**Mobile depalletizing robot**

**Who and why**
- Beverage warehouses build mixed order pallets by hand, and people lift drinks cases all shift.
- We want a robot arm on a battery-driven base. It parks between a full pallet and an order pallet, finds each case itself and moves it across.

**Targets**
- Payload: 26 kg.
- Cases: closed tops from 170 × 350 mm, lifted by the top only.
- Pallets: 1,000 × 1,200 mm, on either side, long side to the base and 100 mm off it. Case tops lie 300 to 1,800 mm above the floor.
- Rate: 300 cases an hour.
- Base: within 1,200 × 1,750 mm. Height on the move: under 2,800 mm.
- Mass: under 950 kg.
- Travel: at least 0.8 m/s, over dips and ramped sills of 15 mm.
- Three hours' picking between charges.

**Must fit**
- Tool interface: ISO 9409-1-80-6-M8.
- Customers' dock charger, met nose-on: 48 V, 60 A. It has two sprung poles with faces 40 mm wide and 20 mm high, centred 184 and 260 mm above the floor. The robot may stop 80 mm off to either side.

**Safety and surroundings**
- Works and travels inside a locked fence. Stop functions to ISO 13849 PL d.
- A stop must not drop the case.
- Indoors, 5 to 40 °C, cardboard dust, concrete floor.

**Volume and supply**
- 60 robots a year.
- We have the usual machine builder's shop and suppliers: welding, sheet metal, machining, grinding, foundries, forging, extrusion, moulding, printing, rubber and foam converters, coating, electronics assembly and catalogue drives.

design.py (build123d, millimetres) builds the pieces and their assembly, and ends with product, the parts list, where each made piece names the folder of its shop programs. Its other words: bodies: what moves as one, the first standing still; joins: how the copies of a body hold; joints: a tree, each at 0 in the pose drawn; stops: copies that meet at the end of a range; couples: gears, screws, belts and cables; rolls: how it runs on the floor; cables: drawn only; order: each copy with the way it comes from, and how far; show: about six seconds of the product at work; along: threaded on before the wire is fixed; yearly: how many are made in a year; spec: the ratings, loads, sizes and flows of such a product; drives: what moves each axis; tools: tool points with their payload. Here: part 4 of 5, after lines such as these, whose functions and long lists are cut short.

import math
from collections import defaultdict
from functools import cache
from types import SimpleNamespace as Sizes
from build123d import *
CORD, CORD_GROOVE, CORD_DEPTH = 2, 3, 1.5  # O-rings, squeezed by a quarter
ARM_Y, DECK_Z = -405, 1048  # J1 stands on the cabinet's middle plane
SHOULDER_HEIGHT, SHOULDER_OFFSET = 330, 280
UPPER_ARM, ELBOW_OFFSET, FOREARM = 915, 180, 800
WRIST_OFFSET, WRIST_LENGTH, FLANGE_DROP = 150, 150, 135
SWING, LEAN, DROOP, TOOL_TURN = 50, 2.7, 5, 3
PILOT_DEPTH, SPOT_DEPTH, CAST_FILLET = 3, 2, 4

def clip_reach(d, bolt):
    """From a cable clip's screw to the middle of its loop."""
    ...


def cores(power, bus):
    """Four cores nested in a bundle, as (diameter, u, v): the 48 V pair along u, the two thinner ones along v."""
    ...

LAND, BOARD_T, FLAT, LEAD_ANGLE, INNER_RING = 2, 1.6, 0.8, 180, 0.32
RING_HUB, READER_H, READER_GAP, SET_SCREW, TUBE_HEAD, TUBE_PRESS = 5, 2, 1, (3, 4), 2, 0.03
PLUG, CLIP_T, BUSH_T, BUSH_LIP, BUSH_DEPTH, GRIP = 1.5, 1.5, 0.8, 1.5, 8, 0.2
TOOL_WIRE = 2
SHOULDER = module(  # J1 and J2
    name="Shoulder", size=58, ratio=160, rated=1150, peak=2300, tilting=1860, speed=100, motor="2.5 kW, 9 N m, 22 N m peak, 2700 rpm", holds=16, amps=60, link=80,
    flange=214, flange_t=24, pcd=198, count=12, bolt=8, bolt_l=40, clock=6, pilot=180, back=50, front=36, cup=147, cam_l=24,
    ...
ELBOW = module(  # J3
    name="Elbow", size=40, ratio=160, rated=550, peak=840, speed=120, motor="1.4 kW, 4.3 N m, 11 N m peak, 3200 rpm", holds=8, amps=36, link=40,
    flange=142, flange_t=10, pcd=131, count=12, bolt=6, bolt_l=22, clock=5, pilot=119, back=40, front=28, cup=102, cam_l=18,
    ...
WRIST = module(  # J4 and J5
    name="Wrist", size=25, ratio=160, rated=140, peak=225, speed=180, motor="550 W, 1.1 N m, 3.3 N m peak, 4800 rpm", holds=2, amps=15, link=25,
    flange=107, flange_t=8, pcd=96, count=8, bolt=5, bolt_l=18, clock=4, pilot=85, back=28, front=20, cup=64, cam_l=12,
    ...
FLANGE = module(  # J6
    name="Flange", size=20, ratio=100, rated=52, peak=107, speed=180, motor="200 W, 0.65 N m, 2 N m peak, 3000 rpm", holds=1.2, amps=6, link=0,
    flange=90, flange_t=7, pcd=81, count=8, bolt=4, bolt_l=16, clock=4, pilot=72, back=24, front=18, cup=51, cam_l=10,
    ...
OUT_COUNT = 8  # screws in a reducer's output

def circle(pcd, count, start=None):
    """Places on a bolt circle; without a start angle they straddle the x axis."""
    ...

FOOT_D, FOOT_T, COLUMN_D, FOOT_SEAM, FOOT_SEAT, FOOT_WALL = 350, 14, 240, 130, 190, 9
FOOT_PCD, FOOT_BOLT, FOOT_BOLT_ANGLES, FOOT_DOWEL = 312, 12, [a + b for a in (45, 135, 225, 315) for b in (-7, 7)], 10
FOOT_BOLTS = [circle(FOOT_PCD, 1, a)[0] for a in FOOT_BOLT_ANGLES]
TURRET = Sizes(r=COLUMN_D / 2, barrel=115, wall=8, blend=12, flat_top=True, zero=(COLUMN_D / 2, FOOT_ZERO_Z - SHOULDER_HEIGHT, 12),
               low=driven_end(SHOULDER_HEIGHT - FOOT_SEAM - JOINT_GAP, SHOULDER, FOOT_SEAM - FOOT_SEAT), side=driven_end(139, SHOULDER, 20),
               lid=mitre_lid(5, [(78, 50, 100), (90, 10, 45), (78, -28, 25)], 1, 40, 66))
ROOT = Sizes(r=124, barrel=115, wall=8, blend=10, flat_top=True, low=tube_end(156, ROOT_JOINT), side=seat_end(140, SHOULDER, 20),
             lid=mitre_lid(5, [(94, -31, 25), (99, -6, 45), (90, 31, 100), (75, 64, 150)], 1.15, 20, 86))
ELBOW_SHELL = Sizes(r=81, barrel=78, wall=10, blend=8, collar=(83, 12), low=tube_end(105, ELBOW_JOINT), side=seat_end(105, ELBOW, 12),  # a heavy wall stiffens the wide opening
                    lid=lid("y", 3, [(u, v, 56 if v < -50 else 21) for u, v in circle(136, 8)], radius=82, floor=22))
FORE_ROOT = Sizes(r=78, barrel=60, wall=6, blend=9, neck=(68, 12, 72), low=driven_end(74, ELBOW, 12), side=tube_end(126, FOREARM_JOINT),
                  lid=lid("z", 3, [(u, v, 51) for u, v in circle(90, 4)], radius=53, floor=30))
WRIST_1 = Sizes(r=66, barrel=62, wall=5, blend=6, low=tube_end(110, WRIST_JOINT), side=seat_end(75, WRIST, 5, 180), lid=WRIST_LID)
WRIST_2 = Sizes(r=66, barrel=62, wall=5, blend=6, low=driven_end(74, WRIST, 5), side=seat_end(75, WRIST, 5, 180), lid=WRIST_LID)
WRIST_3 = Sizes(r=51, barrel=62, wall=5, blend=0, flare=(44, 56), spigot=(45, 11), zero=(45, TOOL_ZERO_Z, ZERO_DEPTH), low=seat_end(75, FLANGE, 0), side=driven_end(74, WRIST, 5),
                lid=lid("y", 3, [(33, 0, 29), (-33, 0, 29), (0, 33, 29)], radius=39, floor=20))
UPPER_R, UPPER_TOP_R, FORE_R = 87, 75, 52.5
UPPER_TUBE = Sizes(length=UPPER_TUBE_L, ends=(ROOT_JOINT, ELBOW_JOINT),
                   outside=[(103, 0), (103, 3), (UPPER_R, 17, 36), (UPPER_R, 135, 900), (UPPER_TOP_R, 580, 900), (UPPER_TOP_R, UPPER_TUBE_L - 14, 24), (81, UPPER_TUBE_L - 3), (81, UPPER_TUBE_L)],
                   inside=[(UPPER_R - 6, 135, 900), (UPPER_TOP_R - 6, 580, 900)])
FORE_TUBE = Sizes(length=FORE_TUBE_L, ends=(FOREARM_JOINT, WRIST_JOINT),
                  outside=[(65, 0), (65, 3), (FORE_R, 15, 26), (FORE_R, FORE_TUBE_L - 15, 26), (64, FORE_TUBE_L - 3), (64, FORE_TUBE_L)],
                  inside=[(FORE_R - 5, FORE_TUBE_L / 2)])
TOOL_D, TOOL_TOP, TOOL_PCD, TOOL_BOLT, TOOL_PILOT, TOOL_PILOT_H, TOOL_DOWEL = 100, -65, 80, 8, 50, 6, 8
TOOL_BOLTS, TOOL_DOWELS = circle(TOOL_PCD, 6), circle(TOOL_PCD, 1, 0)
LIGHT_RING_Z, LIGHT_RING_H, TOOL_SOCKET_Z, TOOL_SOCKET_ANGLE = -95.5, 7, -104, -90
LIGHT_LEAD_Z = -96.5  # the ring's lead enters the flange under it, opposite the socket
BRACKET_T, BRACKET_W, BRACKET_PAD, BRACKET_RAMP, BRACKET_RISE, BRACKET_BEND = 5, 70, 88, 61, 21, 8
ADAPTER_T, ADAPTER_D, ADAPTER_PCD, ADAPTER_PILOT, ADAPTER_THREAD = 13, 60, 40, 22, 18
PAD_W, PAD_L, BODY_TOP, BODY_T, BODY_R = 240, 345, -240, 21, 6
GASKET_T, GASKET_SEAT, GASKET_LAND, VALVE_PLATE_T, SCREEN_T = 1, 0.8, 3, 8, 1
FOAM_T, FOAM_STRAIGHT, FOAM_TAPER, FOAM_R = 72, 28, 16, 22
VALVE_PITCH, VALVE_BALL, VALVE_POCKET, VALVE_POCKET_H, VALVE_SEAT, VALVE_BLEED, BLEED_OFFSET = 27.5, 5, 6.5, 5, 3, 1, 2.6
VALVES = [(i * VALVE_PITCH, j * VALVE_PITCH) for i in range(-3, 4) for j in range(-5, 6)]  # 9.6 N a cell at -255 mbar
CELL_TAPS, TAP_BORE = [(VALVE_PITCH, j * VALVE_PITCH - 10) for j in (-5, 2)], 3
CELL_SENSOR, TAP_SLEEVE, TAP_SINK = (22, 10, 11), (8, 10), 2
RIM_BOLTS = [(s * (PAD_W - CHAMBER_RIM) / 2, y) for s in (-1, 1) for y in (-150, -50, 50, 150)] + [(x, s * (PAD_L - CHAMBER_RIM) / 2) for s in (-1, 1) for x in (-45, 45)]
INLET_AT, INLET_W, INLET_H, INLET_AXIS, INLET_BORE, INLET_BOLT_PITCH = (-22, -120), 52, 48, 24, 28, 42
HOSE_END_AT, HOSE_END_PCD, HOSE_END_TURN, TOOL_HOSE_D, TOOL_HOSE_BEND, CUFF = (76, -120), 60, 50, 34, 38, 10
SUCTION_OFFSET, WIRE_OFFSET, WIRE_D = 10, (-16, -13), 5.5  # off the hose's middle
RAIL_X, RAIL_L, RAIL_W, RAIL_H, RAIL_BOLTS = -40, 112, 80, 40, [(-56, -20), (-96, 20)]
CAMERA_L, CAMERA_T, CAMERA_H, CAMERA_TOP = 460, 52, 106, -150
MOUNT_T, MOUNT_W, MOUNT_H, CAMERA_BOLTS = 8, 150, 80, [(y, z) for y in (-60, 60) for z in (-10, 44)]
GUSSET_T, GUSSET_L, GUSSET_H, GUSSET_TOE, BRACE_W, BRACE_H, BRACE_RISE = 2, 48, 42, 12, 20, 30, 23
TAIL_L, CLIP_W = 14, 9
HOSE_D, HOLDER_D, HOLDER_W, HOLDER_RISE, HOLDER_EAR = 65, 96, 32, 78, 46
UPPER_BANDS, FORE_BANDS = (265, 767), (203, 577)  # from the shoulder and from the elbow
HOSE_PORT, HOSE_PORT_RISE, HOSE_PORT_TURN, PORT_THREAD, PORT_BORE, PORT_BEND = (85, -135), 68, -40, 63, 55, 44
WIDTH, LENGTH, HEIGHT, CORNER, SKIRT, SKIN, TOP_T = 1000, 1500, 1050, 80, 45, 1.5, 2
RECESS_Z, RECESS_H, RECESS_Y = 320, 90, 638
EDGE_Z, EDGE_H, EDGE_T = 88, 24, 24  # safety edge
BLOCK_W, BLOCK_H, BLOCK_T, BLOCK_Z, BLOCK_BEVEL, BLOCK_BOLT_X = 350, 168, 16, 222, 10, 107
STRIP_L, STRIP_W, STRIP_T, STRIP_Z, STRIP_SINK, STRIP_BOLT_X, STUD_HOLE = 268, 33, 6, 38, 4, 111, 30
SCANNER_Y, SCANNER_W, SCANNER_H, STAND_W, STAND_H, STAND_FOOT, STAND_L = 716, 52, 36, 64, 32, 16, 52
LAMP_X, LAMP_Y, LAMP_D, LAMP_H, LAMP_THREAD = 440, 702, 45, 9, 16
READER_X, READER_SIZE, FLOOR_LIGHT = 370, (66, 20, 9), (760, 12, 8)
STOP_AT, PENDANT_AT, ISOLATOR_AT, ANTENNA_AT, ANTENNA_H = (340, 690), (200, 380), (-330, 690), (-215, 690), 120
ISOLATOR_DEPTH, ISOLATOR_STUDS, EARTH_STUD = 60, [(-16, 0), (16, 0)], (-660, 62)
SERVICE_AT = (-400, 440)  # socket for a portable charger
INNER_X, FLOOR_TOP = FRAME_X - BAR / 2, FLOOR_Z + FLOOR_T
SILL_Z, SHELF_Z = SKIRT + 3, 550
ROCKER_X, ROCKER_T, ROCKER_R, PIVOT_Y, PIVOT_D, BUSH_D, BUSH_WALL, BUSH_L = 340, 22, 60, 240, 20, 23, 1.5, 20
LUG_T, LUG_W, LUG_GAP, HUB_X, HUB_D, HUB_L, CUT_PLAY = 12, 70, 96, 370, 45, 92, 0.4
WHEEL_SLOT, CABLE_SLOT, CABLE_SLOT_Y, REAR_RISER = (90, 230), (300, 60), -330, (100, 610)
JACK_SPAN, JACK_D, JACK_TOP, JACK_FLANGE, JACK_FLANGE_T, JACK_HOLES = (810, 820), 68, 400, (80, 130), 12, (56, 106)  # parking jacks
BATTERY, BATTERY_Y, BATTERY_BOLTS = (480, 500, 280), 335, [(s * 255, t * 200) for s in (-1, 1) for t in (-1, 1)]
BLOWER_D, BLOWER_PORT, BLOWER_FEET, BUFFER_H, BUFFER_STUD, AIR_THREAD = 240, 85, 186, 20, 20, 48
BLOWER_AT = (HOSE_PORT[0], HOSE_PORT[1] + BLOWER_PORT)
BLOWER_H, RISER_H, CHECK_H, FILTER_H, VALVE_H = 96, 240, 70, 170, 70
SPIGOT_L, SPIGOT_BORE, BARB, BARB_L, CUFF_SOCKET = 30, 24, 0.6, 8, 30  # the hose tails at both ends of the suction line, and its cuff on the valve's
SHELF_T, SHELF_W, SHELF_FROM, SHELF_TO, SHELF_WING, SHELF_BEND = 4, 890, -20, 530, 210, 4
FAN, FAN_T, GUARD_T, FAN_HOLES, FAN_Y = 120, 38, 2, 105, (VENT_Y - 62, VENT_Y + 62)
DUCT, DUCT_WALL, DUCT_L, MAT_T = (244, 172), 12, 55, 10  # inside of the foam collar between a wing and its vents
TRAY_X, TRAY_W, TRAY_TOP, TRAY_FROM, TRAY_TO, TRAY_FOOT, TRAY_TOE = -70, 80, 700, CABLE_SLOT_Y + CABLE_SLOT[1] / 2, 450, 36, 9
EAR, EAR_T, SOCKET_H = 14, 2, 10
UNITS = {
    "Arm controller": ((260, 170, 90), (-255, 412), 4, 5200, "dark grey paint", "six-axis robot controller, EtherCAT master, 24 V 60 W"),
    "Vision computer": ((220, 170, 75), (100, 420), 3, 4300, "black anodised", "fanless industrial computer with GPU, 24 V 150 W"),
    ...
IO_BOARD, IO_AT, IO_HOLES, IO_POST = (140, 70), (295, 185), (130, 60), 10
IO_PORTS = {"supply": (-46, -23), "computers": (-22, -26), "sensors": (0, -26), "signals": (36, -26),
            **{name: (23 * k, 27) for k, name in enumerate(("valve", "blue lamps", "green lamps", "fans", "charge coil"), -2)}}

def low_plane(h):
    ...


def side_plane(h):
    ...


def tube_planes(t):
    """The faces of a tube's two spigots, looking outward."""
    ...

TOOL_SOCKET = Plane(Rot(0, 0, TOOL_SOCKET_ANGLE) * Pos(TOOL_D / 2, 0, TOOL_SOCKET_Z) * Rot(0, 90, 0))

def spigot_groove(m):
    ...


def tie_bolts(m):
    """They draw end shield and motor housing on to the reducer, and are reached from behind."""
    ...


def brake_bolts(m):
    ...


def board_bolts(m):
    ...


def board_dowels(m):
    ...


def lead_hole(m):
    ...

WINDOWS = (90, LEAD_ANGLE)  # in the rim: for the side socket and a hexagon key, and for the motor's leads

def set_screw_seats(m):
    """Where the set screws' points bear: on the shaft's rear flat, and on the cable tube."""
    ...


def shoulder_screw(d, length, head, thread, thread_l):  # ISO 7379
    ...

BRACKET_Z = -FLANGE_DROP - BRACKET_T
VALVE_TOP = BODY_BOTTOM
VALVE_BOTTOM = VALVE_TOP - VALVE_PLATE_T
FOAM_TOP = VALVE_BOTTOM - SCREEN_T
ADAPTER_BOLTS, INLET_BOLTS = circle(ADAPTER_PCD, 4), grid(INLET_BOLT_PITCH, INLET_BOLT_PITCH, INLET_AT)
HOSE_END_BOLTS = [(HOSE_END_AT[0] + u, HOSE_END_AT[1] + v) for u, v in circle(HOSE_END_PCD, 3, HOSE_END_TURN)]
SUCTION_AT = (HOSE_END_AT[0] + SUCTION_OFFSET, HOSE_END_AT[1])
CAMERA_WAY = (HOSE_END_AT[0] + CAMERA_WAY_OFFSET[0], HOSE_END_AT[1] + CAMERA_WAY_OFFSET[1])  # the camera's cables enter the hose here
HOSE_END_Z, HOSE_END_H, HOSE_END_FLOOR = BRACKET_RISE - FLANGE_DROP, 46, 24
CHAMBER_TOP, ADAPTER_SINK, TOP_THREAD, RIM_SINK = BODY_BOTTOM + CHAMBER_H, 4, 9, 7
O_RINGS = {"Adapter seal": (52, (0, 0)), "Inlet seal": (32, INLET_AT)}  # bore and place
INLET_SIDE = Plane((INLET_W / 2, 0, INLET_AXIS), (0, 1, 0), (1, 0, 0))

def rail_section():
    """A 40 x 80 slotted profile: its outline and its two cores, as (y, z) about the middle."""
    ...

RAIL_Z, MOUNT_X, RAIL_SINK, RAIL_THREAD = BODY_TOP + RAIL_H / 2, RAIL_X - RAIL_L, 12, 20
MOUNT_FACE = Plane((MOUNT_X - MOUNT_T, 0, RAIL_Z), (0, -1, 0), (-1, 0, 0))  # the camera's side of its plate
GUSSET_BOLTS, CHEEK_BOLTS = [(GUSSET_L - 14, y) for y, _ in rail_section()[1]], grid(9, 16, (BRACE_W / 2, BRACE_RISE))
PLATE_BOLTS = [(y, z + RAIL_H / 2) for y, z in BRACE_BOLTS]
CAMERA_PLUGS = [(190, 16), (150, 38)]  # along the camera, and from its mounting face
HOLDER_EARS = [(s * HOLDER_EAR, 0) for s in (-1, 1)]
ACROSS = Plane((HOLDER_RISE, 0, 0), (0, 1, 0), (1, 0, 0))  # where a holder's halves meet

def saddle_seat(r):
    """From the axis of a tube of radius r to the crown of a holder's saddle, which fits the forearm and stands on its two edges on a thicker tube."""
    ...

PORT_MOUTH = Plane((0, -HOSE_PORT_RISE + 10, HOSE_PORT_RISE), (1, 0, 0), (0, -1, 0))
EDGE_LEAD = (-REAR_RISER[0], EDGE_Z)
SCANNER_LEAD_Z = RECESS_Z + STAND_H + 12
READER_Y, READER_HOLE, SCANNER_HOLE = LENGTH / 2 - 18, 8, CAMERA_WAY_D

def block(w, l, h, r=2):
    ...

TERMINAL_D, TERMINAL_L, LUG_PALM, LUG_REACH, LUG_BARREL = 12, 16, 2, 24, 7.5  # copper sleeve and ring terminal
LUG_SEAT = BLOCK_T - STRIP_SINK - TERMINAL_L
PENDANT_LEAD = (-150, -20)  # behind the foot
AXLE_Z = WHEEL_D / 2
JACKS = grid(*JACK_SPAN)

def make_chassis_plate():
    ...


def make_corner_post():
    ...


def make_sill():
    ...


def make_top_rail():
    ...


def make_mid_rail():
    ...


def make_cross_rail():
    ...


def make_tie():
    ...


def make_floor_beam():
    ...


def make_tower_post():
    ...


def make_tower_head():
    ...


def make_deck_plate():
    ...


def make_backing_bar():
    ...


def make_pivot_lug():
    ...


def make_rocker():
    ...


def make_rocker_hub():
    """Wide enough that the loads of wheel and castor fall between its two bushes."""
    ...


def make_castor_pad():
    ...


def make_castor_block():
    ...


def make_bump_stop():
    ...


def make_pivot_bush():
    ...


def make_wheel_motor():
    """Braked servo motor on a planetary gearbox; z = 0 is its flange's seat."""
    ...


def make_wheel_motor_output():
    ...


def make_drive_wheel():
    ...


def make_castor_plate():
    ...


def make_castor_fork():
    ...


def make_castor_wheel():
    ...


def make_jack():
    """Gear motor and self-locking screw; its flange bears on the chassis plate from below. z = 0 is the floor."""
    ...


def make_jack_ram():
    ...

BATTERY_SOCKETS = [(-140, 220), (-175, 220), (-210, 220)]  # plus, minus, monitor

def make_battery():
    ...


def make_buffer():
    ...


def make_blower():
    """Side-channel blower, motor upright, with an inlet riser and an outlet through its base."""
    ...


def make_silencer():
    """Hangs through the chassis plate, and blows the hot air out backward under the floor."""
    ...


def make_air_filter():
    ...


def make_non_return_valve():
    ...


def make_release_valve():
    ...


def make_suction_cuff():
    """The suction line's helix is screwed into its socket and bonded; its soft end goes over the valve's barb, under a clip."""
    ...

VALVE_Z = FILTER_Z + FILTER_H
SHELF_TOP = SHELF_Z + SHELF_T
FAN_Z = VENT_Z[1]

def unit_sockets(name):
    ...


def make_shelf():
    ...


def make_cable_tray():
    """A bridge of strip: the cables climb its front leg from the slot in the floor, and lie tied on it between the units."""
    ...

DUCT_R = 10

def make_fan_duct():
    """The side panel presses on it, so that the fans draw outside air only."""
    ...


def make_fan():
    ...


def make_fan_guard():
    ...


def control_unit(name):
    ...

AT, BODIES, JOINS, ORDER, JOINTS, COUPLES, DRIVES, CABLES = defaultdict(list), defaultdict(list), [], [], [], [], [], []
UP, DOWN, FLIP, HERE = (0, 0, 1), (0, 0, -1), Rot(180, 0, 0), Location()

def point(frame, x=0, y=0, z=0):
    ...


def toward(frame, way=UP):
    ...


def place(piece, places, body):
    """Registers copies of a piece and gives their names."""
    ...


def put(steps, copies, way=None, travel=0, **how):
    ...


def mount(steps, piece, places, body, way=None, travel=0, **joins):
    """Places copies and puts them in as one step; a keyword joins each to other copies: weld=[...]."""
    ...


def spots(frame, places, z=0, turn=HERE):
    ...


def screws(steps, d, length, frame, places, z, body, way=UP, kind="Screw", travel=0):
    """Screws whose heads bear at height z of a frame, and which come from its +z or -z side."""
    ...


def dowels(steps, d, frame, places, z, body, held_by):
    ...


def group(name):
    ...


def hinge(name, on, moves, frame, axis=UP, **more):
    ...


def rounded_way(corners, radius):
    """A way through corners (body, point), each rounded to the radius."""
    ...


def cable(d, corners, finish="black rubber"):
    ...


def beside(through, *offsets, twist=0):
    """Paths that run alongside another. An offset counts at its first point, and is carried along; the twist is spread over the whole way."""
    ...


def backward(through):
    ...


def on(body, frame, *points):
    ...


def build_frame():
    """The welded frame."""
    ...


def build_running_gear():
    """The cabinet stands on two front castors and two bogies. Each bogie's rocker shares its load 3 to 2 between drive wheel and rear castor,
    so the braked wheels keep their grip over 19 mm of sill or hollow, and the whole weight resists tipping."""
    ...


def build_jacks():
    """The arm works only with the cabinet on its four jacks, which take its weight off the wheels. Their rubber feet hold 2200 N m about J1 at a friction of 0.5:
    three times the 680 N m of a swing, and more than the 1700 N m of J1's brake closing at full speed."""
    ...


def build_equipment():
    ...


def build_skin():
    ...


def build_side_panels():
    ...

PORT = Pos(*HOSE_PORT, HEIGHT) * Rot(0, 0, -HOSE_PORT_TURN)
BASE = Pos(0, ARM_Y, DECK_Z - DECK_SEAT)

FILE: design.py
SWUNG = BASE * Rot(0, 0, SWING)
AT_SHOULDER = SWUNG * Pos(0, 0, SHOULDER_HEIGHT)
AT_UPPER = AT_SHOULDER * Pos(0, -SHOULDER_OFFSET) * Rot(0, -LEAN, 0)
AT_ELBOW = AT_UPPER * Pos(0, 0, UPPER_ARM)
AT_FORE = AT_ELBOW * Pos(0, ELBOW_OFFSET) * Rot(0, LEAN - 90 - DROOP, 0)
AT_WRIST_1 = AT_FORE * Pos(0, 0, FOREARM)
AT_WRIST_2 = AT_WRIST_1 * Pos(0, -WRIST_OFFSET) * Rot(0, DROOP, 0)
AT_WRIST_3 = AT_WRIST_2 * Pos(0, 0, WRIST_LENGTH) * Rot(0, 90, 0)
TOOL = AT_WRIST_3 * Rot(0, 0, TOOL_TURN)
# The housings in their own axes
TURRET_AT, ROOT_AT, FORE_ROOT_AT = AT_SHOULDER * Rot(0, 0, 180), AT_UPPER * Rot(0, 180, 0), AT_FORE * Plane((0, 0, 0), (-1, 0, 0), (0, 1, 0)).location
WRIST_1_AT, WRIST_2_AT, WRIST_3_AT = AT_WRIST_1 * Rot(0, 0, 180), AT_WRIST_2 * Rot(90, 0, 0), AT_WRIST_3 * Rot(0, 0, -90)


def low(h, at):
    return at * low_plane(h).location


def side(h, at):
    return at * side_plane(h).location


def seat(frame, end):
    return frame * Pos(0, 0, -end.sink) * Rot(0, 0, end.turn)


def output(frame, end):
    """The module's frame as its output has turned it, from the end that is bolted to it."""
    return frame * Pos(0, 0, end.m.front - end.floor) * FLIP


# The ranges are the bare arm's. With this tool the controller keeps J6 within J6_DRESSED, where the hose clears wrist 2, and keeps hose, carton and cabinet apart by its collision model.
J6_DRESSED = (-265, 15)
AXES = {a[0]: Sizes(**dict(zip(("name", "m", "fixed", "driven", "seat", "output", "axis", "range"), a))) for a in (
    ("J1", SHOULDER, "chassis", "turret", BASE * Pos(0, 0, FOOT_SEAT), output(low(TURRET, TURRET_AT), TURRET.low), 1, [-90 - SWING, 270 - SWING]),
    ("J2", SHOULDER, "upper arm", "turret", seat(side(ROOT, ROOT_AT), ROOT.side), output(side(TURRET, TURRET_AT), TURRET.side), 1, [-120 + LEAN, 120 + LEAN]),
    ("J3", ELBOW, "upper arm", "forearm", seat(side(ELBOW_SHELL, AT_ELBOW), ELBOW_SHELL.side), output(low(FORE_ROOT, FORE_ROOT_AT), FORE_ROOT.low), 1,
     [-160 + 90 + DROOP - LEAN, 160 + 90 + DROOP - LEAN]),
    ("J4", WRIST, "forearm", "wrist 2", seat(side(WRIST_1, WRIST_1_AT), WRIST_1.side), output(low(WRIST_2, WRIST_2_AT), WRIST_2.low), -1, [-180 - DROOP, 180 - DROOP]),
    ("J5", WRIST, "wrist 2", "wrist 3", seat(side(WRIST_2, WRIST_2_AT), WRIST_2.side), output(side(WRIST_3, WRIST_3_AT), WRIST_3.side), 1, [-180, 180]),
    ("J6", FLANGE, "wrist 3", "tool", seat(low(WRIST_3, WRIST_3_AT), WRIST_3.low), TOOL * Pos(0, 0, -WRIST_3.low.at) * FLIP, -1, [-180 - TOOL_TURN, 180 - TOOL_TURN]))}


def board_clips(j):
    """Bores of the cable clips under a drive board's first screws. J1's holds the two bus cables only, and J6 has a second one for the tool's leads."""
    return [2 * j.m.bus] if j.name == "J1" else [j.m.clip, 2 * TOOL_WIRE] if j.name == "J6" else [j.m.clip]


def clip_seat(j, k):
    """Where a cable clip lies on the drive board, under one of its three screws."""
    return j.seat * Rot(0, 0, 120 * k) * Pos(j.m.rim_d / 2, 0, j.m.z_back) * FLIP

def build_module(j):
    """One joint module, built aside from the motor housing outward. Only stator and magnets are bonded; all that wears comes off by screws and snap rings."""
    m, at, g, fixed, spun = j.m, j.seat, group(f"{j.name} module"), j.fixed, f"{j.name} rotor"
    n, front, rear = m.name + " ", toward(at), toward(at, DOWN)
    long, grub = round(m.front - m.z_ring + 20), "Set screw M{}x{}".format(*SET_SCREW)
    keyed = at * Rot(0, 0, WINDOWS[0])  # the shaft's flats face a window

    def level(z):
        return at * Pos(0, 0, z)

    def bearing(z, way):
        return put(g, place(n + "bearing outer ring", level(z), fixed) + place(n + "bearing inner ring", level(z), spun), way, 80)
    case = mount(g, n + "motor housing", at, fixed)
    coils = mount(g, n + "stator", at, fixed, rear, 60, glue=case)
    first = bearing(m.z_front, front)
    mount(g, n + "bore circlip", level(m.z_clip), fixed, front, 20, snap=case)
    shaft = mount(g, n + "rotor shaft", keyed, spun, rear, long, press=first[1:])
    mount(g, n + "shaft circlip", level(m.z_clip), spun, front, 80, snap=shaft)
    magnets = mount(g, n + "rotor", at, spun, rear, long, glue=shaft)
    second = bearing(m.z_rear - m.bearing_w, rear)
    mount(g, n + "wave washer", level(m.z_shield + LAND), fixed, rear, 70)
    shield = mount(g, n + "end shield", at, fixed, rear, 70)
    mount(g, n + "lead grommet", spots(at, lead_hole(m), m.z_shield), fixed, rear, 60, press=shield)
    mount(g, n + "shaft seal", level(m.z_nose - m.seal_w), fixed, front, 80, press=case)
    mount(g, n + "spigot seal", level(spigot_groove(m)[1] + CORD_GROOVE / 2), fixed, front, 80)
    cam = mount(g, n + "wave generator", keyed, spun, front, 70)
    mount(g, n + "hub circlip", keyed * Pos(0, 0, m.z_cam + m.cam_l), spun, front, 50, snap=shaft)
    sub = group(f"{j.name} reducer")
    ORDER.insert(-1, ORDER.pop())
    gear = put(sub, place(n + "circular spline", at, fixed) + place(n + "flexspline", j.output, j.driven))
    # Dowel and cable tube are pressed in while the cup is empty and an anvil stands on its floor
    dowels(sub, m.dowel, j.output, circle(m.out_pcd, 1, 0), m.front, j.driven, gear[1:])
    tube = mount(sub, n + "cable tube", j.output, j.driven, front, long, press=gear[1:])
    mount(sub, n + "inner shaft seal", j.output * Pos(0, 0, m.z_boss + m.inner_seal[2]) * FLIP, j.driven, rear, long, press=gear[1:])
    put(g, [f"@{j.name} reducer"], front, long)
    screws(g, m.small, m.tie_l, at, tie_bolts(m), m.z_shield, fixed, DOWN)
    put(g, place(n + "brake", at, fixed) + place(n + "brake disc", keyed, spun) + place(n + "brake hub", keyed, spun), rear, 60)
    screws(g, m.small, m.brake_bolt_l, at, brake_bolts(m), m.z_shield - m.brake_l, fixed, DOWN)
    on_shaft, on_tube = (frame * plane.location * Pos(0, 0, SET_SCREW[1]) for frame, plane in zip((keyed, j.output), set_screw_seats(m)))
    sub = group(f"{j.name} motor encoder")
    ORDER.insert(-1, ORDER.pop())
    hub = mount(sub, n + "motor encoder ring", keyed, spun)
    steady = put(sub, place(n + "tube bearing outer ring", level(m.z_end - RING_HUB), spun) + place(n + "tube bearing inner ring", level(m.z_end - RING_HUB), j.driven), rear, 20)
    put(g, [f"@{j.name} motor encoder"], rear, 30)
    mount(g, grub, on_shaft, spun, toward(on_shaft), 6)
    mount(g, "Board dowel", spots(at, board_dowels(m), m.z_back), fixed, rear, 30, press=shield)
    mount(g, n + "drive board", at, fixed, rear, 40)
    clips = board_clips(j)
    screws(g, m.small, 2 * m.small + 2, at, board_bolts(m)[len(clips):], m.z_back, fixed, DOWN)
    mount(g, n + "output encoder ring", j.output, j.driven, rear, 30)
    mount(g, grub, on_tube, j.driven, toward(on_tube), 6)
    for k, d in enumerate(clips):
        mount(g, f"Cable clip {d}", clip_seat(j, k), fixed, rear, 30)
    screws(g, m.small, 2 * m.small + 4, at, board_bolts(m)[:len(clips)], m.z_back - CLIP_T, fixed, DOWN)
    mount(g, n + "tube bush", j.output, j.driven, rear, 30, press=tube)
    mount(g, n + "core grip", j.output, j.driven, front, 30, press=tube)
    JOINS.extend([[second[1], shaft[0], "press"], [steady[0], hub[0], "press"]])

    parent, child = (j.driven, fixed) if j.name == "J2" else (fixed, j.driven)
    hinge(j.name, parent, child, at, (0, 0, j.axis), range=j.range)
    hinge(spun, fixed, spun, at, (0, 0, j.axis))
    COUPLES.append({"follows": spun, "drive": j.name, "ratio": m.ratio if j.name == "J2" else -m.ratio, "between": [cam[0], gear[1]], "unit": True})
    DRIVES.append({"joint": j.name, "by": coils + magnets, "rated": m.rated, "peak": m.peak, "speed": m.speed, "brake": True})
    (x, y), = lead_hole(m)
    for d, (u, v) in [(m.core, p) for p in circle(1.16 * m.core, 3, 0)] + [(round(0.45 * m.core, 1), (-0.84 * m.core, 0))]:  # three phases, and the thermistor's pair
        cable(d, on(fixed, at, (x + u, y + v, m.z_stack - m.stack - m.winding), (x + u, y + v, m.z_board + 4)), "orange rubber")
    u, v = circle(m.brake - 5, 1, 215)[0]
    cable(2, on(fixed, at, (u, v, m.z_shield - m.brake_l), (u, v, m.z_board)), "red rubber")  # brake coil


def install(steps, j, housing_name):
    m = j.m
    dowels(steps, m.clock, j.seat, circle(m.pcd, 1, 0), 0, j.fixed, [f"{housing_name}-1"])
    put(steps, [f"@{j.name} module"], toward(j.seat), round(m.parts_h - m.z_board + 40))
    screws(steps, m.bolt, m.bolt_l, j.seat, circle(m.pcd, m.count), m.flange_t, j.fixed)


def bolt_on(steps, j):
    m = j.m
    screws(steps, m.out_bolt, m.out_bolt_l, j.output, circle(m.out_pcd, OUT_COUNT), m.front + m.web, j.driven, kind="Washer screw" if m.washer else "Screw")


def close(piece, h, at, body):
    c = h.lid
    frame = at * c.plane.location
    for post in sorted(set(c.posts) - {0}):
        mount(ORDER, f"Standoff M{c.bolt}x{post}", [frame * Pos(*p) for p, length in zip(c.screws, c.posts) if length == post], body, toward(frame), 30)
    name = f"{piece.lower()} {len(AT[piece]) + 1}"
    g = group(name)
    lid_ = mount(g, piece, at, body)
    seal = put(g, place(piece + " seal", at, body), in_place="wound")  # a self-adhesive strip, laid round the edge
    JOINS.append([seal[0], lid_[0], "glue"])
    put(ORDER, ["@" + name], toward(frame), 2 * h.r)
    mount(ORDER, f"Screw M{c.bolt}x{c.bolt_l}", [frame * Pos(u, v, pad + c.seat) for u, v, pad in c.bosses], body, toward(frame), 30)


def join_tube(steps, piece, t, at, body, housings):
    """A tube and its two housings: the tapped housing first, while the driver can still pass through the tube."""
    tube = mount(steps, piece, at, body)
    for f, plane, (name, place_) in sorted(zip(t.ends, tube_planes(t), housings), key=lambda e: e[0].tapped_tube):
        face = at * plane.location
        dowels(steps, f.dowel, face, circle(f.pcd, 2, 0), 0, body, tube)
        mount(steps, name, place_, body, toward(face), 30)
        screws(steps, f.bolt, f.bolt_l, face, circle(f.pcd, f.count), f.web - PILOT_DEPTH if f.tapped_tube else -f.tube_t, body, UP if f.tapped_tube else DOWN)


def build_arm():
    """Boards, encoders and brakes lie behind the covers. A whole module comes out forward, once the link that it drives is off."""
    o, (j1, j2, j3, j4, j5, j6) = ORDER, AXES.values()
    for j in AXES.values():
        build_module(j)
    mount(o, "Foot", BASE, "chassis", UP, 40)
    screws(o, FOOT_BOLT, 35, BASE, FOOT_BOLTS, FOOT_T, "chassis")
    cord = put(o, place("Foot seal", Pos(0, ARM_Y, HEIGHT - TOP_T / 2), "chassis"), in_place="wound")
    JOINS.append([cord[0], "Foot-1", "glue"])
    install(o, j1, "Foot")
    mount(o, "Turret", TURRET_AT, "turret", UP, 120)
    bolt_on(o, j1)
    g = group("upper arm")
    join_tube(g, "Upper arm tube", UPPER_TUBE, AT_UPPER * Pos(0, 0, ROOT.low.at), "upper arm", [("Shoulder housing", ROOT_AT), ("Elbow housing", AT_ELBOW)])
    install(g, j2, "Shoulder housing")
    install(g, j3, "Elbow housing")
    put(o, ["@upper arm"], toward(j2.seat, DOWN), 60)
    bolt_on(o, j2)
    g = group("forearm")
    join_tube(g, "Forearm tube", FORE_TUBE, AT_FORE * Pos(0, 0, FORE_ROOT.side.at), "forearm", [("Forearm root", FORE_ROOT_AT), ("Wrist 1 housing", WRIST_1_AT)])
    install(g, j4, "Wrist 1 housing")
    put(o, ["@forearm"], toward(j3.seat), 60)
    bolt_on(o, j3)
    mount(o, "Wrist 2 housing", WRIST_2_AT, "wrist 2", toward(j4.seat), 40)
    bolt_on(o, j4)
    install(o, j5, "Wrist 2 housing")
    mount(o, "Wrist 3 housing", WRIST_3_AT, "wrist 3", toward(j5.seat), 40)
    bolt_on(o, j5)
    install(o, j6, "Wrist 3 housing")
    flange = mount(o, "Tool flange", TOOL, "tool", DOWN, 50)
    bolt_on(o, j6)
    mount(o, "Light ring", TOOL * Pos(0, 0, LIGHT_RING_Z), "tool", DOWN, 60, glue=flange)
    mount(o, "Tool socket", TOOL * TOOL_SOCKET.location, "tool", toward(TOOL * TOOL_SOCKET.location), 15)
    dowels(o, TOOL_DOWEL, TOOL * FLIP, TOOL_DOWELS, FLANGE_DROP, "tool", flange)
    for piece, h, at, body in (("Turret cover", TURRET, TURRET_AT, "turret"), ("Shoulder cover", ROOT, ROOT_AT, "upper arm"), ("Elbow cover", ELBOW_SHELL, AT_ELBOW, "upper arm"),
                               ("Forearm cover", FORE_ROOT, FORE_ROOT_AT, "forearm"), ("Wrist cover", WRIST_1, WRIST_1_AT, "forearm"), ("Wrist cover", WRIST_2, WRIST_2_AT, "wrist 2"),
                               ("Wrist 3 cover", WRIST_3, WRIST_3_AT, "wrist 3")):
        close(piece, h, at, body)


CAMERA_AT, INLET = TOOL * MOUNT_FACE.location, TOOL * Pos(*INLET_AT, BODY_TOP)


def build_tool():
    o, b, g = ORDER, "tool", group("hose outrigger")
    end = mount(g, "Hose end", TOOL * Pos(*HOSE_END_AT, HOSE_END_Z), b)
    mount(g, "Insert M5", spots(TOOL, HOSE_END_BOLTS, HOSE_END_Z, FLIP), b, DOWN, 15, press=end)
    bracket = mount(g, "Hose bracket", TOOL, b, DOWN, 40)
    mount(g, "Grommet", TOOL * Pos(*CAMERA_WAY, HOSE_END_Z - BRACKET_T) * FLIP, b, DOWN, 15, press=bracket)
    screws(g, 5, 12, TOOL, HOSE_END_BOLTS, HOSE_END_Z - BRACKET_T, b, DOWN)
    put(o, ["@hose outrigger"], DOWN, 30)
    mount(o, "Tool adapter", TOOL, b, DOWN, 30)
    screws(o, TOOL_BOLT, 30, TOOL, TOOL_BOLTS, BRACKET_Z - ADAPTER_T, b, DOWN)
    g = group("camera")
    mount(g, "Camera rail", TOOL * Pos(0, 0, RAIL_Z), b)
    mount(g, "Camera plate", CAMERA_AT, b, toward(CAMERA_AT), 20)
    screws(g, 8, 25, CAMERA_AT, rail_section()[1], 0, b, kind="Sunk screw")
    corner = TOOL * Pos(MOUNT_X, 0, BODY_TOP + RAIL_H)
    mount(g, "Slot nut", spots(corner, GUSSET_BOLTS), b, toward(TOOL, (1, 0, 0)), RAIL_L)
    mount(g, "Camera gusset", corner, b, UP, 50)
    screws(g, 6, 12, corner, GUSSET_BOLTS, GUSSET_T, b)
    mount(g, "Camera brace", corner, b, UP, 50)
    screws(g, 5, 16, CAMERA_AT, PLATE_BOLTS, 0, b, kind="Sunk screw")
    for s, way in ((1, UP), (-1, DOWN)):
        screws(g, 4, 10, corner * Plane.XZ.location, CHEEK_BOLTS, s * RAIL_W / 2, b, way)
    mount(g, "Camera", CAMERA_AT, b, toward(CAMERA_AT), 20)
    screws(g, 5, 16, CAMERA_AT, CAMERA_BOLTS, -MOUNT_T, b, DOWN)
    g = group("gripper")
    body = mount(g, "Gripper body", TOOL, b)
    mount(g, "Cell sensor", spots(TOOL, CELL_TAPS, BODY_TOP), b, UP, 20)
    mount(g, "Tap sleeve", spots(TOOL, CELL_TAPS, CHAMBER_TOP + TAP_SINK, FLIP), b, DOWN, 20, press=body)  # squeezed on the valve plate
    for name, (_, at) in O_RINGS.items():
        mount(g, name, TOOL * Pos(*at, BODY_TOP - CORD_DEPTH / 2), b, UP, 20)
    inlet = mount(g, "Inlet block", INLET, b, UP, 20)
    screws(g, 5, 55, TOOL, INLET_BOLTS, BODY_TOP + INLET_H, b)
    mouth = INLET * INLET_SIDE.location
    tail = mount(g, "Hose tail", mouth, b, toward(mouth), 20, glue=inlet)
    mount(g, "Pressure sensor", INLET * Pos(0, 0, INLET_H), b, UP, 20)
    put(g, ["@camera"], UP, 120)
    screws(g, 6, 35, TOOL, RAIL_BOLTS, RAIL_Z + RAIL_H / 2 - RAIL_SINK, b)
    put(o, ["@gripper"], DOWN, 100)
    screws(o, 8, 25, TOOL, ADAPTER_BOLTS, CHAMBER_TOP + ADAPTER_SINK, b, DOWN)
    clip = mount(o, "Hose clip", mouth * Pos(0, 0, TAIL_L / 2) * Rot(0, 0, -60), b, toward(mouth), 20)
    hose = put(o, place("Tool hose", TOOL, b), in_place="threaded")
    JOINS.extend([[hose[0], tail[0], "press"], [clip[0], hose[0], "clamp"], [hose[0], end[0], "glue"]])
    g = group("foam cartridge")  # the wear part: it is changed whole, by the screws from above
    valves = mount(g, "Valve plate", TOOL, b)
    mount(g, "Valve ball", spots(TOOL, VALVES, VALVE_BOTTOM + math.sqrt((VALVE_BALL / 2) ** 2 - 1.25 ** 2)), b, DOWN, 10)
    screen = mount(g, "Valve screen", TOOL, b, DOWN, 20, glue=valves)
    core = mount(g, "Pad core", TOOL, b, DOWN, 20, glue=screen)
    mount(g, "Foam pad", TOOL, b, DOWN, FOAM_T, glue=screen + core)
    mount(o, "Gasket", TOOL * Pos(0, 0, VALVE_TOP + (GASKET_SEAT - GASKET_T) / 2), b, DOWN, 20)
    put(o, ["@foam cartridge"], DOWN, 30)
    for s in (-1, 1):
        put(o, place("Screw M5x20", spots(TOOL, [p for p in RIM_BOLTS if s * p[1] > 0], BODY_TOP - RIM_SINK), b), path=[[0, 0, 30], toward(TOOL, (0, s * 300, 0))])


HOLDERS = [("upper arm", "Upper arm tube-1", AT_UPPER * Pos(0, 0, UPPER_BANDS[0]), UPPER_R, "Large band"), ("upper arm", "Upper arm tube-1", AT_UPPER * Pos(0, 0, UPPER_BANDS[1]), UPPER_TOP_R, "Medium band"),
           *(("forearm", "Forearm tube-1", AT_FORE * Pos(0, 0, z), FORE_R, "Small band") for z in FORE_BANDS)]


def build_hose():
    """The hose is a conduit that glides in its holders. It carries the suction line and the camera's two cables; gives the ways of these two, from the deck on."""
    held = []
    for k, (body, tube, at, r, band) in enumerate(HOLDERS, 1):
        foot, g = at * Pos(saddle_seat(r), 0), group(f"holder {k}")
        parting = foot * ACROSS.location
        base = mount(g, "Holder base", foot, body)
        mount(g, "Insert M4", spots(parting, HOLDER_EARS), body, toward(parting), 15, press=base)
        put(ORDER, [f"@holder {k}"], toward(parting), 30)
        strap = put(ORDER, place(band, at, body), in_place="wound")  # opened, threaded through the saddle and drawn shut by its worm
        JOINS.extend([[strap[0], tube, "clamp"], [strap[0], base[0], "clamp"]])
        mount(ORDER, "Holder cap", foot, body, toward(parting), 30)
        screws(ORDER, 4, 16, parting, HOLDER_EARS, 10, body)
        held.append([body, point(foot, HOLDER_RISE), toward(foot)])

    def via(body, frame, at, way):
        return [body, point(frame, *at), toward(frame, Vector(way).normalized())]
    knee, nose = via("forearm", SWUNG, (-112, -135, 1398), (-10, 4.5, -1.8)), via("wrist 3", AT_WRIST_3, (-54, 15, 95), (-0.5, -10, -3))
    for body, at, way in (knee, nose):
        mount(ORDER, "Hose protector", Plane(at, z_dir=way).location, body, UP, 100)
    hose = [  # 1150 lie in the loop from the swivelling port to the first holder
        via("chassis", PORT * PORT_MOUTH.location, (0, 0, 2), UP), via("turret", SWUNG, (91, -310, 44), (-1.5, -10, -0.5)), via("upper arm", SWUNG, (66, -485, 181), (1, -2, 10)),
        via("upper arm", SWUNG, (124, -394, 372), (5, 7.5, 4.5)), *held[:2], via("upper arm", SWUNG, (106, -274, 1270), (-2.5, 1, 10)),
        via("upper arm", SWUNG, (10, -212, 1398), (-10, 6, 3.5)), knee, *held[2:], via("forearm", SWUNG, (-880, -102, 1314), (-10, -0.6, -0.5)), nose,
        via("tool", TOOL, (10, -108, 16), (8, -4, -7)), via("tool", TOOL, (*HOSE_END_AT, HOSE_END_Z + HOSE_END_H - 4), (0.5, 0, -10)), via("tool", TOOL, (*HOSE_END_AT, HOSE_END_Z + HOSE_END_FLOOR + 1), DOWN)]
    CABLES.append({"d": HOSE_D, "finish": "black rubber", "through": hose})
    elbow = [via("chassis", PORT, (0, 0, -30), UP), via("chassis", PORT, (0, 0, HOSE_PORT_RISE - PORT_BEND), UP), via("chassis", PORT, (0, -PORT_BEND, HOSE_PORT_RISE), (0, -1, 0))]
    wires = [Vector(*WIRE_OFFSET) + (s * 3, 0, 0) for s in (1, -1)]
    line, *leads = map(backward, beside(backward(elbow + hose), *(toward(TOOL, offset) for offset in [(SUCTION_OFFSET, 0, 0), *wires])))
    CABLES.append({"d": TOOL_HOSE_D, "finish": "black rubber", "through": [
        via("chassis", HERE, (*HOSE_PORT, VALVE_Z + VALVE_H + SPIGOT_L + 6), UP), via("chassis", HERE, (*HOSE_PORT, VALVE_Z + VALVE_H + SPIGOT_L + CUFF_SOCKET + 10), UP), *line[:-1],
        via("tool", TOOL, (*SUCTION_AT, HOSE_END_Z + HOSE_END_FLOOR - CUFF), DOWN)]})  # suction line: bonded into its cuff on the valve, and cemented on the hose end's tail
    for k, (x, z) in enumerate(CAMERA_PLUGS):  # 24 V and Ethernet hang in a loop in front of the pad
        x0, y0, z0 = MOUNT_X - MOUNT_T - z, -x, CAMERA_TOP + 22
        u, v = CAMERA_WAY[0] + 6 * k - 3, CAMERA_WAY[1]
        leads[1 - k] += backward([
            via("tool", TOOL, (x0, y0, z0), UP), via("tool", TOOL, (x0 + 26, y0 - 4, z0 + 24 - 2 * k), (10, -1, 0)), via("tool", TOOL, (-112 - 8 * k, -192, -168), (6, 0, -8)),
            via("tool", TOOL, (-70 - 5 * k, -195, -250), (3.5, 0, -10)), via("tool", TOOL, (-28 - 4 * k, -198, -306 + 12 * k), (10, 0, 0)), via("tool", TOOL, (36 + 6 * k, -185, -246), (5, 2, 8)),
            via("tool", TOOL, (u, v, HOSE_END_Z - 24), UP), via("tool", TOOL, (u, v, HOSE_END_Z), UP)])
    top = BODY_TOP + INLET_H + 30
    cable(2.5, on("tool", TOOL, (*INLET_AT, top), (*INLET_AT, top + 10), (0, -80, top + 10), (0, -80, TOOL_SOCKET_Z), (0, -TOOL_D / 2 - 4, TOOL_SOCKET_Z)))  # pressure sensor
    for s, (x, y), z in zip((1, -1), CELL_TAPS, (BODY_TOP + INLET_H + 8, BODY_TOP + 24)):  # the cell sensors' leads share its plug
        end, low, plug = x + CELL_SENSOR[0] / 2, BODY_TOP + CELL_SENSOR[2] / 2, (2.3 * s, -TOOL_D / 2 - 4, TOOL_SOCKET_Z)
        cable(2, on("tool", TOOL, (end, y, low), (end + 8, y, low), (end + 8, y, z), (x, -80 - 8 * s, z), (plug[0], -80, z), (plug[0], -80, TOOL_SOCKET_Z), plug))
    return leads


# The harness's ways, in the axes of the housing round it. A loop: the straight from the board's clip, its corners, and how far behind the cable tube it turns in.
# From clip to grip the cores of J1 to J5 twist by 360 degrees a metre at most; J6's two leads of 2 mm are strained less than any of them.
LOOPS = {
    "J1": (BASE, -53, [(53, -53, -100)], 120),
    "J2": (ROOT_AT, -58, [(8, -112, 62)], 41),
    "J3": (AT_ELBOW, -30, [(-45, -51, 29), (-47, -52, -49), (22, -69, -56)], 16),
    "J4": (WRIST_1_AT, -32, [(-14, -8, -91), (-19, -12, -183), (7, -19, -170), (0, -30, -91), (2, -49, -40)], 11),
    "J5": (WRIST_2_AT, -45, [(-53, -24, -29), (-48, 25, -15), (-32, 28, -39), (-39, -11, -45), (-15, -55, -44), (19, -49, -44), (55, -16, -38), (45, -34, -10), (25, -49, -2)], 20),
    "J6": (WRIST_3_AT, 15, [(-35, -1, 28), (-16, 25, 29), (7, 32, 25), (8, 7, 44)], 7)}
# An inlet: its corners round the motor, and the straight before the socket, which lies under the cover.
INLETS = {"J4": ([(12, 12, -137), (51, 2, -26), (46, 12, 31), (7, 13, 51)], 19),
          "J5": ([(0, 0, -46.5), (26, 1, -44), (53, 5, -6), (39, 7, 28), (14, -21, 50)], 12),
          "J6": ([(0, 54, 0), (16, 38, 23)], 30)}


def build_arm_wiring():
    """Four loose, fine-stranded PTFE cores run from drive to drive through the hollow joints: 48 V, its return, EtherCAT with the two torque-off channels, and 24 V for logic and brakes.
    They are threaded one by one, rear plug first, and twist only between the board's clip and the grip in the cable tube. Gives the ways of J2's 48 V pair, which comes straight from the cabinet."""
    j1, j2, j3, j4, j5, j6 = AXES.values()

    def clipped(j, k, *ys):
        """Points on the line through one of the board's clips."""
        d = board_clips(j)[k]
        return on(j.fixed, clip_seat(j, k), *((-clip_reach(d, j.m.small), -y, d / 2 + CLIP_T) for y in ys))

    def through(j, k=0):
        """From the clip, round the loop into the cable tube, and on to its grip."""
        frame, straight, corners, behind = LOOPS[j.name]
        return clipped(j, k, 0, straight) + on(j.fixed, frame, *corners) + on(j.fixed, j.seat, (0, 0, j.m.z_mouth - behind)) + on(j.driven, j.seat, (0, 0, j.m.front - BUSH_DEPTH))

    def rim(j, out, z):
        """The drive's side socket, and a point before it."""
        return on(j.fixed, j.seat, (0, j.m.board / 2 - 1 + out, j.m.z_board + z), (0, j.m.board / 2 - 1, j.m.z_board + z))

    def inlet(j):
        corners, straight = INLETS[j.name]
        return on(j.fixed, LOOPS[j.name][0], *corners) + (clipped(j, 0, -straight, 0) if j is j6 else rim(j, straight, (j.m.core - BOARD_T) / 2))

    def plug(j, core, middle):
        """Where a core that leaves the clip at this place ends in the rear socket."""
        return [j.fixed, [round(v, 2) for v in Vector(point(j.seat, *j.m.socket)) + (Vector(core[1]) - Vector(middle[1])) * PLUG], core[2]]

    def strands(power, bus, radius, corners, first=None, last=None):
        """The four cores along a way. first, last: the joints in whose rear sockets they end."""
        middle, twist = rounded_way(corners, radius), 0
        fan = Plane((0, 0, 0), x_dir=toward(first.seat) if first else None, z_dir=middle[0][2])
        offsets = [fan.from_local_coords((u, v)) for _, u, v in cores(power, bus)]
        if last:
            arrives = Vector(beside(middle, offsets[0])[0][-1][1]) - Vector(middle[-1][1])
            twist = (arrives.get_signed_angle(Vector(toward(last.seat)), Vector(middle[-1][2])) + 90) % 180 - 90
        paths = beside(middle, *offsets, twist=twist)
        paths = [([plug(first, path[0], middle[0])] if first else []) + path + ([plug(last, path[-1], middle[-1])] if last else []) for path in paths]
        return [{"d": d, "finish": colour + " rubber", "through": path} for (d, *_), colour, path in zip(cores(power, bus), ("red", "black", "green", "blue"), paths)]
    turret = strands(SHOULDER.power, SHOULDER.bus, SHOULDER.bend, through(j2) + on("turret", AT_SHOULDER, (0, 0, 0)) + through(j1)[::-1], j2, j1)  # 25 mm2
    for bus in turret[2:]:  # these two close up in J1's clip
        bus["through"][-2][1] = [round((a + b) / 2, 2) for a, b in zip(bus["through"][-2][1], clipped(j1, 0, 0)[0][1])]
    CABLES.extend([
        *turret[2:],
        *strands(7.5, 6, 27, rim(j2, 90, 6)[::-1] + on("upper arm", AT_ELBOW, (0, -3, -400), (0, -3, -89)) + rim(j3, 11, 8)),  # 16 mm2
        *strands(ELBOW.power, ELBOW.bus, ELBOW.bend, through(j3) + on("forearm", AT_FORE, (0, 0, 0)) + inlet(j4), j3),  # 6 mm2
        *strands(WRIST.power, WRIST.bus, WRIST.bend, through(j4) + inlet(j5), j4),  # 2.5 mm2
        *strands(WRIST.power, WRIST.bus, WRIST.bend, through(j5) + inlet(j6), j5, j6)])
    (body, corner), = clipped(j6, 1, -8)  # J6's side socket takes the leads of the tool socket and the light ring
    trunk = backward(rounded_way([(body, Vector(corner) + Vector(toward(j6.seat, (0, 4.5, 0)))), (body, corner), *through(j6, 1)[1:]], FLANGE.bend))
    for s, z, end in ((-1, TOOL_SOCKET_Z, TOOL_D / 2 - 7), (1, LIGHT_LEAD_Z, TOOL_D / 2)):
        y = s * TOOL_WIRE / 2
        lead = rounded_way(on("tool", TOOL, (0, s * end, z), (0, y, z), (0, y, z + 3 * TOOL_WIRE)), 3 * TOOL_WIRE)
        CABLES.append({"d": TOOL_WIRE, "finish": "grey rubber", "through": lead + beside(trunk, toward(TOOL, (0, y, 0)))[0]})
    below = next(k for k, (body, *_) in enumerate(turret[0]["through"]) if body == "chassis")
    return [backward(power["through"][:below + 1]) for power in turret[:2]]

def build_cabinet_wiring():
    """Each terminal takes one cable; a cable that isn't one of a red and black pair has two cores or more."""
    free, layer = {name: iter(unit_sockets(name)) for name in UNITS}, Sizes(x=0, z=0, high=0)

    def socket(name):
        """A unit's next free terminal."""
        (_, _, h), (x, y) = UNITS[name][:2]
        return x + next(free[name])[0], y, SHELF_TOP + h + SOCKET_H

    def board(port):
        return IO_AT[0] + IO_PORTS[port][0], IO_AT[1] + IO_PORTS[port][1], SHELF_TOP + IO_POST + BOARD_T + 12

    def lane(d):
        """The next free place in the bundle on the tray: across, and above it."""
        if layer.x + d > TRAY_W:
            layer.x, layer.z, layer.high = 0, layer.z + layer.high, 0
        layer.x, layer.high = layer.x + d, max(layer.high, d)
        return TRAY_X - TRAY_W / 2 + layer.x - d / 2, layer.z + d / 2

    def lay(d, corners, finish):
        cable(d, [(p[0], p[1:]) if len(p) > 3 else ("chassis", p) for p in corners], finish + " rubber")

    def bow(d, start, end, finish):
        z = TRAY_TOP + layer.z + layer.high + d
        lay(d, [*start, (*start[-1][:2], z), (*end[0][:2], z), *end], finish)

    def run(d, start, end, finish="grey"):
        """From the corners in start to those in end: along the tray, or in a bow to a unit close by."""
        start, end = ([p] if not isinstance(p, list) else p for p in (start, end))
        (xa, ya), (xb, yb) = start[-1][:2], end[0][:2]
        if abs(ya - yb) < 7 * d or (xa * xb > 0 and math.hypot(xa - xb, ya - yb) < 300):
            return bow(d, start, end, finish)
        x, z = lane(d)
        joins = [(x, min(max(y, TRAY_FROM), TRAY_TO)) for y in (ya, yb)]
        lay(d, [*start, *((u, v, TRAY_TOP + z) for u, v in ((xa, ya), *joins, (xb, yb))), *end], finish)

    def climb(d, start, end, finish="grey"):
        """From something low down to the tray's front leg, up it and along it."""
        x, off = lane(d)
        y, low, z = TRAY_FROM - min(off + 2 * d, CABLE_SLOT[1] - d), start[-1][-1], TRAY_TOP + off
        lay(d, [*start, (x, y, low), (x, y, z), (x, end[1], z), (*end[:2], z), end], finish)

    def pair(d, start, end):
        for finish in ("red", "black"):
            run(d, socket(start), socket(end), finish)

    def battery(k):
        x, z = BATTERY_SOCKETS[k]
        return [(x, BATTERY_Y - BATTERY[1] / 2 - 20, FLOOR_TOP + z), (x, SHELF_FROM - 50, FLOOR_TOP + z)]

    def foot(x):
        """A terminal in the side socket of J1's drive."""
        return tuple(point(AXES["J1"].seat, x, SHOULDER.board / 2 - 7, SHOULDER.z_board - BOARD_T - SHOULDER.parts_h))

    def onward(d, start, way, finish):
        """Up the cabinet's middle plane, and on along a way into the arm or the hose."""
        x, y, z = way[0][1]
        run(d, start, [(0, y, z - 180), (x, y, z - 60), (x, y, z)], finish)
        CABLES[-1]["through"] += way[1:]
    block, fuses, strip, safety, switch, navigation = "Distribution block", "Drive fuses", "Terminal strip", "Safety controller", "Network switch", "Navigation controller"
    isolator = [(ISOLATOR_AT[0] + u, ISOLATOR_AT[1] + v, HEIGHT - ISOLATOR_DEPTH) for u, v in ISOLATOR_STUDS]
    blower = [(BLOWER_AT[0] + u, BLOWER_AT[1], FLOOR_TOP + BUFFER_H + RISER_H) for u in (-20, 0, 20)]
    service = [(SERVICE_AT[0] + u, SERVICE_AT[1] + v, HEIGHT - ISOLATOR_DEPTH) for u, v in ISOLATOR_STUDS]
    # 48 V
    bow(13, battery(0), [socket("Main fuse")], "red")  # 50 mm2
    run(13, socket("Main fuse"), isolator[0], "red")
    run(13, isolator[1], socket(block), "red")
    run(13, battery(1), socket(block), "black")
    pair(11, block, "Drive contactor")  # 35 mm2
    pair(11, "Drive contactor", fuses)
    for x, finish in ((-12, "red"), (-4, "black")):
        run(6, socket(fuses), foot(x), finish)  # 10 mm2
    for way, finish in zip(ARM_FEED, ("red", "black")):
        onward(9, socket(fuses), way, finish)
    pair(7.5, fuses, "Wheel drive")  # 16 mm2
    run(10, socket(fuses), socket("Brake chopper"), "orange")  # 2 x 6 mm2
    run(8, socket(block), socket("Converter"), "orange")
    run(12, blower[0], socket(block), "orange")
    for s, end, finish in ((1, socket("Charge contactor"), "red"), (-1, socket(block), "black")):
        y, z = LUG_BARREL / 2 - LUG_SEAT - LENGTH / 2, BLOCK_Z + s * STRIP_Z
        climb(7.5, [(LUG_REACH, y, z), (LUG_REACH + 40, y, z), (LUG_REACH + 40, y + 80, z)], end, finish)
    run(7.5, socket("Charge contactor"), socket("Main fuse"), "red")  # both chargers enter on the battery's side of the isolator
    run(7.5, service[0], socket("Main fuse"), "red")
    run(7.5, service[1], socket(block), "black")
    run(7, socket(fuses), socket("Jack driver"), "orange")  # 2 x 4 mm2
    for x, y in JACKS:
        top = [(x, y - 22, z) for z in (JACK_TOP, JACK_TOP + 40)]
        if y < 0:
            climb(6, top, socket("Jack driver"), "orange")
        else:
            run(6, [*top, (x, SHELF_FROM - 60, JACK_TOP + 40)], socket("Jack driver"), "orange")
    for s, name in ((-1, "left"), (1, "right")):
        x = s * (ROCKER_X - ROCKER_T / 2 - 230)
        climb(11, [(f"{name} rocker", x, -58, AXLE_Z), (x, -160, AXLE_Z)], socket("Wheel drive"), "orange")
    # 24 V
    run(7, socket("Converter"), board("supply"), "red")
    run(6, socket("Converter"), foot(4), "blue")
    run(5, socket("Converter"), socket("Wheel drive"), "blue")
    run(5, board("computers"), socket(strip), "red")
    for name in ("Arm controller", "Vision computer", navigation):
        run(5, socket(strip), socket(name), "red")
    run(5, board("sensors"), socket(strip), "red")
    for name in (safety, "Safety radio", switch):
        run(5, socket(strip), socket(name), "red")
    onward(WIRE_D, socket(strip), CAMERA_LEADS[0], "black")
    run(4, board("green lamps"), socket(strip))
    for s in (-1, 1):
        climb(4, [(s * (INNER_X - x), CABLE_SLOT_Y, SILL_Z + 14) for x in (FLOOR_LIGHT[2], 80)], socket(strip))
    run(4, board("blue lamps"), socket(strip))
    for s in (-1, 1):
        z = RECESS_Z - 55
        climb(4, [(s * LAMP_X, -LAMP_Y, RECESS_Z - 14), (s * LAMP_X, -LAMP_Y, z), (s * 45, -LAMP_Y, z)], socket(strip))
        run(4, [(s * LAMP_X, LAMP_Y, RECESS_Z - 14), (s * LAMP_X, LAMP_Y, z), (45 + s * 15, LAMP_Y, z), (45 + s * 15, REAR_RISER[1], z)], socket(strip))
    run(4, board("fans"), socket(strip))
    for s in (-1, 1):
        for y in FAN_Y:
            end = socket(strip)
            for pole, finish in ((-2, "red"), (2, "black")):
                run(1.6, (s * (SHELF_W / 2 - SHELF_T - FAN_T / 2), y + pole, FAN_Z + FAN / 2), (end[0], end[1] + 2 * pole, end[2]), finish)
    run(4, board("charge coil"), socket("Charge contactor"))
    run(4, board("valve"), socket(safety))  # through its permit contact
    run(4, [(HOSE_PORT[0] + 70, y, VALVE_Z + z) for y, z in ((HOSE_PORT[1], 13), (HOSE_PORT[1], -60), (SHELF_FROM - 30, -60))], socket(safety))
    # Scans and stop circuit
    back = SCANNER_Y - SCANNER_W / 2
    for x, unit, finish in ((-3, strip, "red"), (3, switch, "green")):
        climb(5, [(x, -back, SCANNER_LEAD_Z), (x, -600, SCANNER_LEAD_Z)], socket(unit), finish)
        run(5, [(x, back, SCANNER_LEAD_Z), (x, REAR_RISER[1], SCANNER_LEAD_Z)], socket(unit), finish)
    climb(4, [(EDGE_LEAD[0], -LENGTH / 2, EDGE_Z), (EDGE_LEAD[0], -600, EDGE_Z)], socket(safety))
    run(4, [(REAR_RISER[0], LENGTH / 2, EDGE_Z), (*REAR_RISER, EDGE_Z)], socket(safety))
    run(5, (*STOP_AT, HEIGHT - 45), socket(safety))
    (x, y), (u, v) = PENDANT_AT, PENDANT_LEAD  # the pendant's lead lies on the deck
    run(5, [(x, y - 65, HEIGHT + 15), (x, y - 90, HEIGHT + 15), (x, y - 140, HEIGHT + 3), (x - 30, v + 40, HEIGHT + 3), (u + 110, v, HEIGHT + 3), (u + 45, v, HEIGHT + 40), (u, v, HEIGHT + 40)],
        socket(safety), "black")
    for name in ("Drive contactor", "Wheel drive", "Arm controller", "Jack driver", "Safety radio"):
        run(4, socket(safety), socket(name), "yellow")
    run(4, socket(safety), blower[1], "yellow")  # enable
    # Signals
    run(5, battery(2), socket(navigation))
    run(4, [(READER_X, -READER_Y, RECESS_Z + RECESS_H), (READER_X, -READER_Y, 470), (READER_X, SHELF_FROM - 20, 470)], socket(navigation))
    run(5, socket(navigation), board("signals"))
    run(5, socket(navigation), blower[2])  # speed
    for name in ("Wheel drive", "Jack driver"):
        run(5, socket(navigation), socket(name), "green")
    run(6, socket("Arm controller"), foot(12), "green")
    for name in ("Arm controller", "Vision computer", navigation):
        run(5, socket(switch), socket(name), "green")
    for x, name in ((3, switch), (-3, "Safety radio")):
        run(5, socket(name), (ANTENNA_AT[0] + x, ANTENNA_AT[1], HEIGHT - 14), "black")
    onward(WIRE_D, socket("Vision computer"), CAMERA_LEADS[1], "black")


build_frame()
build_running_gear()
build_equipment()
build_skin()
build_jacks()
build_arm()
build_tool()
CAMERA_LEADS = build_hose()
build_side_panels()
ARM_FEED = build_arm_wiring()
build_cabinet_wiring()
mount(ORDER, "Carton", TOOL * Pos(0, 0, FOAM_TOP - FOAM_T), "tool", DOWN, 30)


def copies(piece, shape):
    return [at * shape for at in AT[piece]]


if __name__ == "__main__":
    assembly = Compound(children=[
        *copies("Chassis plate", make_chassis_plate()),  # Chassis plate
        *copies("Floor beam", make_floor_beam()),  # Floor beam
        *copies("Backing bar", make_backing_bar()),  # Backing bar
        *copies("Pivot lug", make_pivot_lug()),  # Pivot lug
        *copies("Tower post", make_tower_post()),  # Tower post
        *copies("Tower head", make_tower_head()),  # Tower head
        *copies("Corner post", make_corner_post()),  # Corner post
        *copies("Sill", make_sill()),  # Sill
        *copies("Mid rail", make_mid_rail()),  # Mid rail
        *copies("Top rail", make_top_rail()),  # Top rail
        *copies("Tie", make_tie()),  # Tie
        *copies("Cross rail", make_cross_rail()),  # Cross rail
        *copies("Deck plate", make_deck_plate()),  # Deck plate
        *copies("Rocker", make_rocker()),  # Rocker
        *copies("Rocker hub", make_rocker_hub()),  # Rocker hub
        *copies("Castor pad", make_castor_pad()),  # Castor pad
        *copies("Castor block", make_castor_block()),  # Castor block
        *copies("Bump stop", make_bump_stop()),  # Bump stop
        *copies("Pivot bush", make_pivot_bush()),  # Pivot bush
        *copies("Wheel motor", make_wheel_motor()),  # Wheel motor
        *copies("Wheel motor output", make_wheel_motor_output()),  # Wheel motor output
        *copies("Drive wheel", make_drive_wheel()),  # Drive wheel
        *copies("Pivot screw", shoulder_screw(PIVOT_D, LUG_GAP + 2 * LUG_T, 14, 16, 22)),  # Pivot screw
        *copies("Castor plate", make_castor_plate()),  # Castor plate
        *copies("Castor fork", make_castor_fork()),  # Castor fork
        *copies("Castor wheel", make_castor_wheel()),  # Castor wheel
        *copies("Jack", make_jack()),  # Jack
        *copies("Jack ram", make_jack_ram()),  # Jack ram
        *copies("Buffer", make_buffer()),  # Buffer
        *copies("Blower", make_blower()),  # Blower
        *copies("Silencer", make_silencer()),  # Silencer
        *copies("Non-return valve", make_non_return_valve()),  # Non-return valve
        *copies("Air filter", make_air_filter()),  # Air filter
        *copies("Release valve", make_release_valve()),  # Release valve
        *copies("Suction cuff", make_suction_cuff()),  # Suction cuff
        *copies("Battery", make_battery()),  # Battery
        *copies("Shelf", make_shelf()),  # Shelf
        *copies("Cable tray", make_cable_tray()),  # Cable tray
        *copies("Fan duct", make_fan_duct()),  # Fan duct
        *copies("Filter mat", block(DUCT[0] + 1, DUCT[1] + 1, MAT_T, DUCT_R)),  # Filter mat
        *copies("Fan", make_fan()),  # Fan
        *copies("Fan guard", make_fan_guard()),  # Fan guard
        *copies("Arm controller", control_unit("Arm controller")),  # Arm controller
        *copies("Vision computer", control_unit("Vision computer")),  # Vision computer
        *copies("Navigation controller", control_unit("Navigation controller")),  # Navigation controller
        *copies("Safety controller", control_unit("Safety controller")),  # Safety controller
        *copies("Safety radio", control_unit("Safety radio")),  # Safety radio
        *copies("Network switch", control_unit("Network switch")),  # Network switch
        *copies("Converter", control_unit("Converter")),  # Converter
        *copies("Wheel drive", control_unit("Wheel drive")),  # Wheel drive
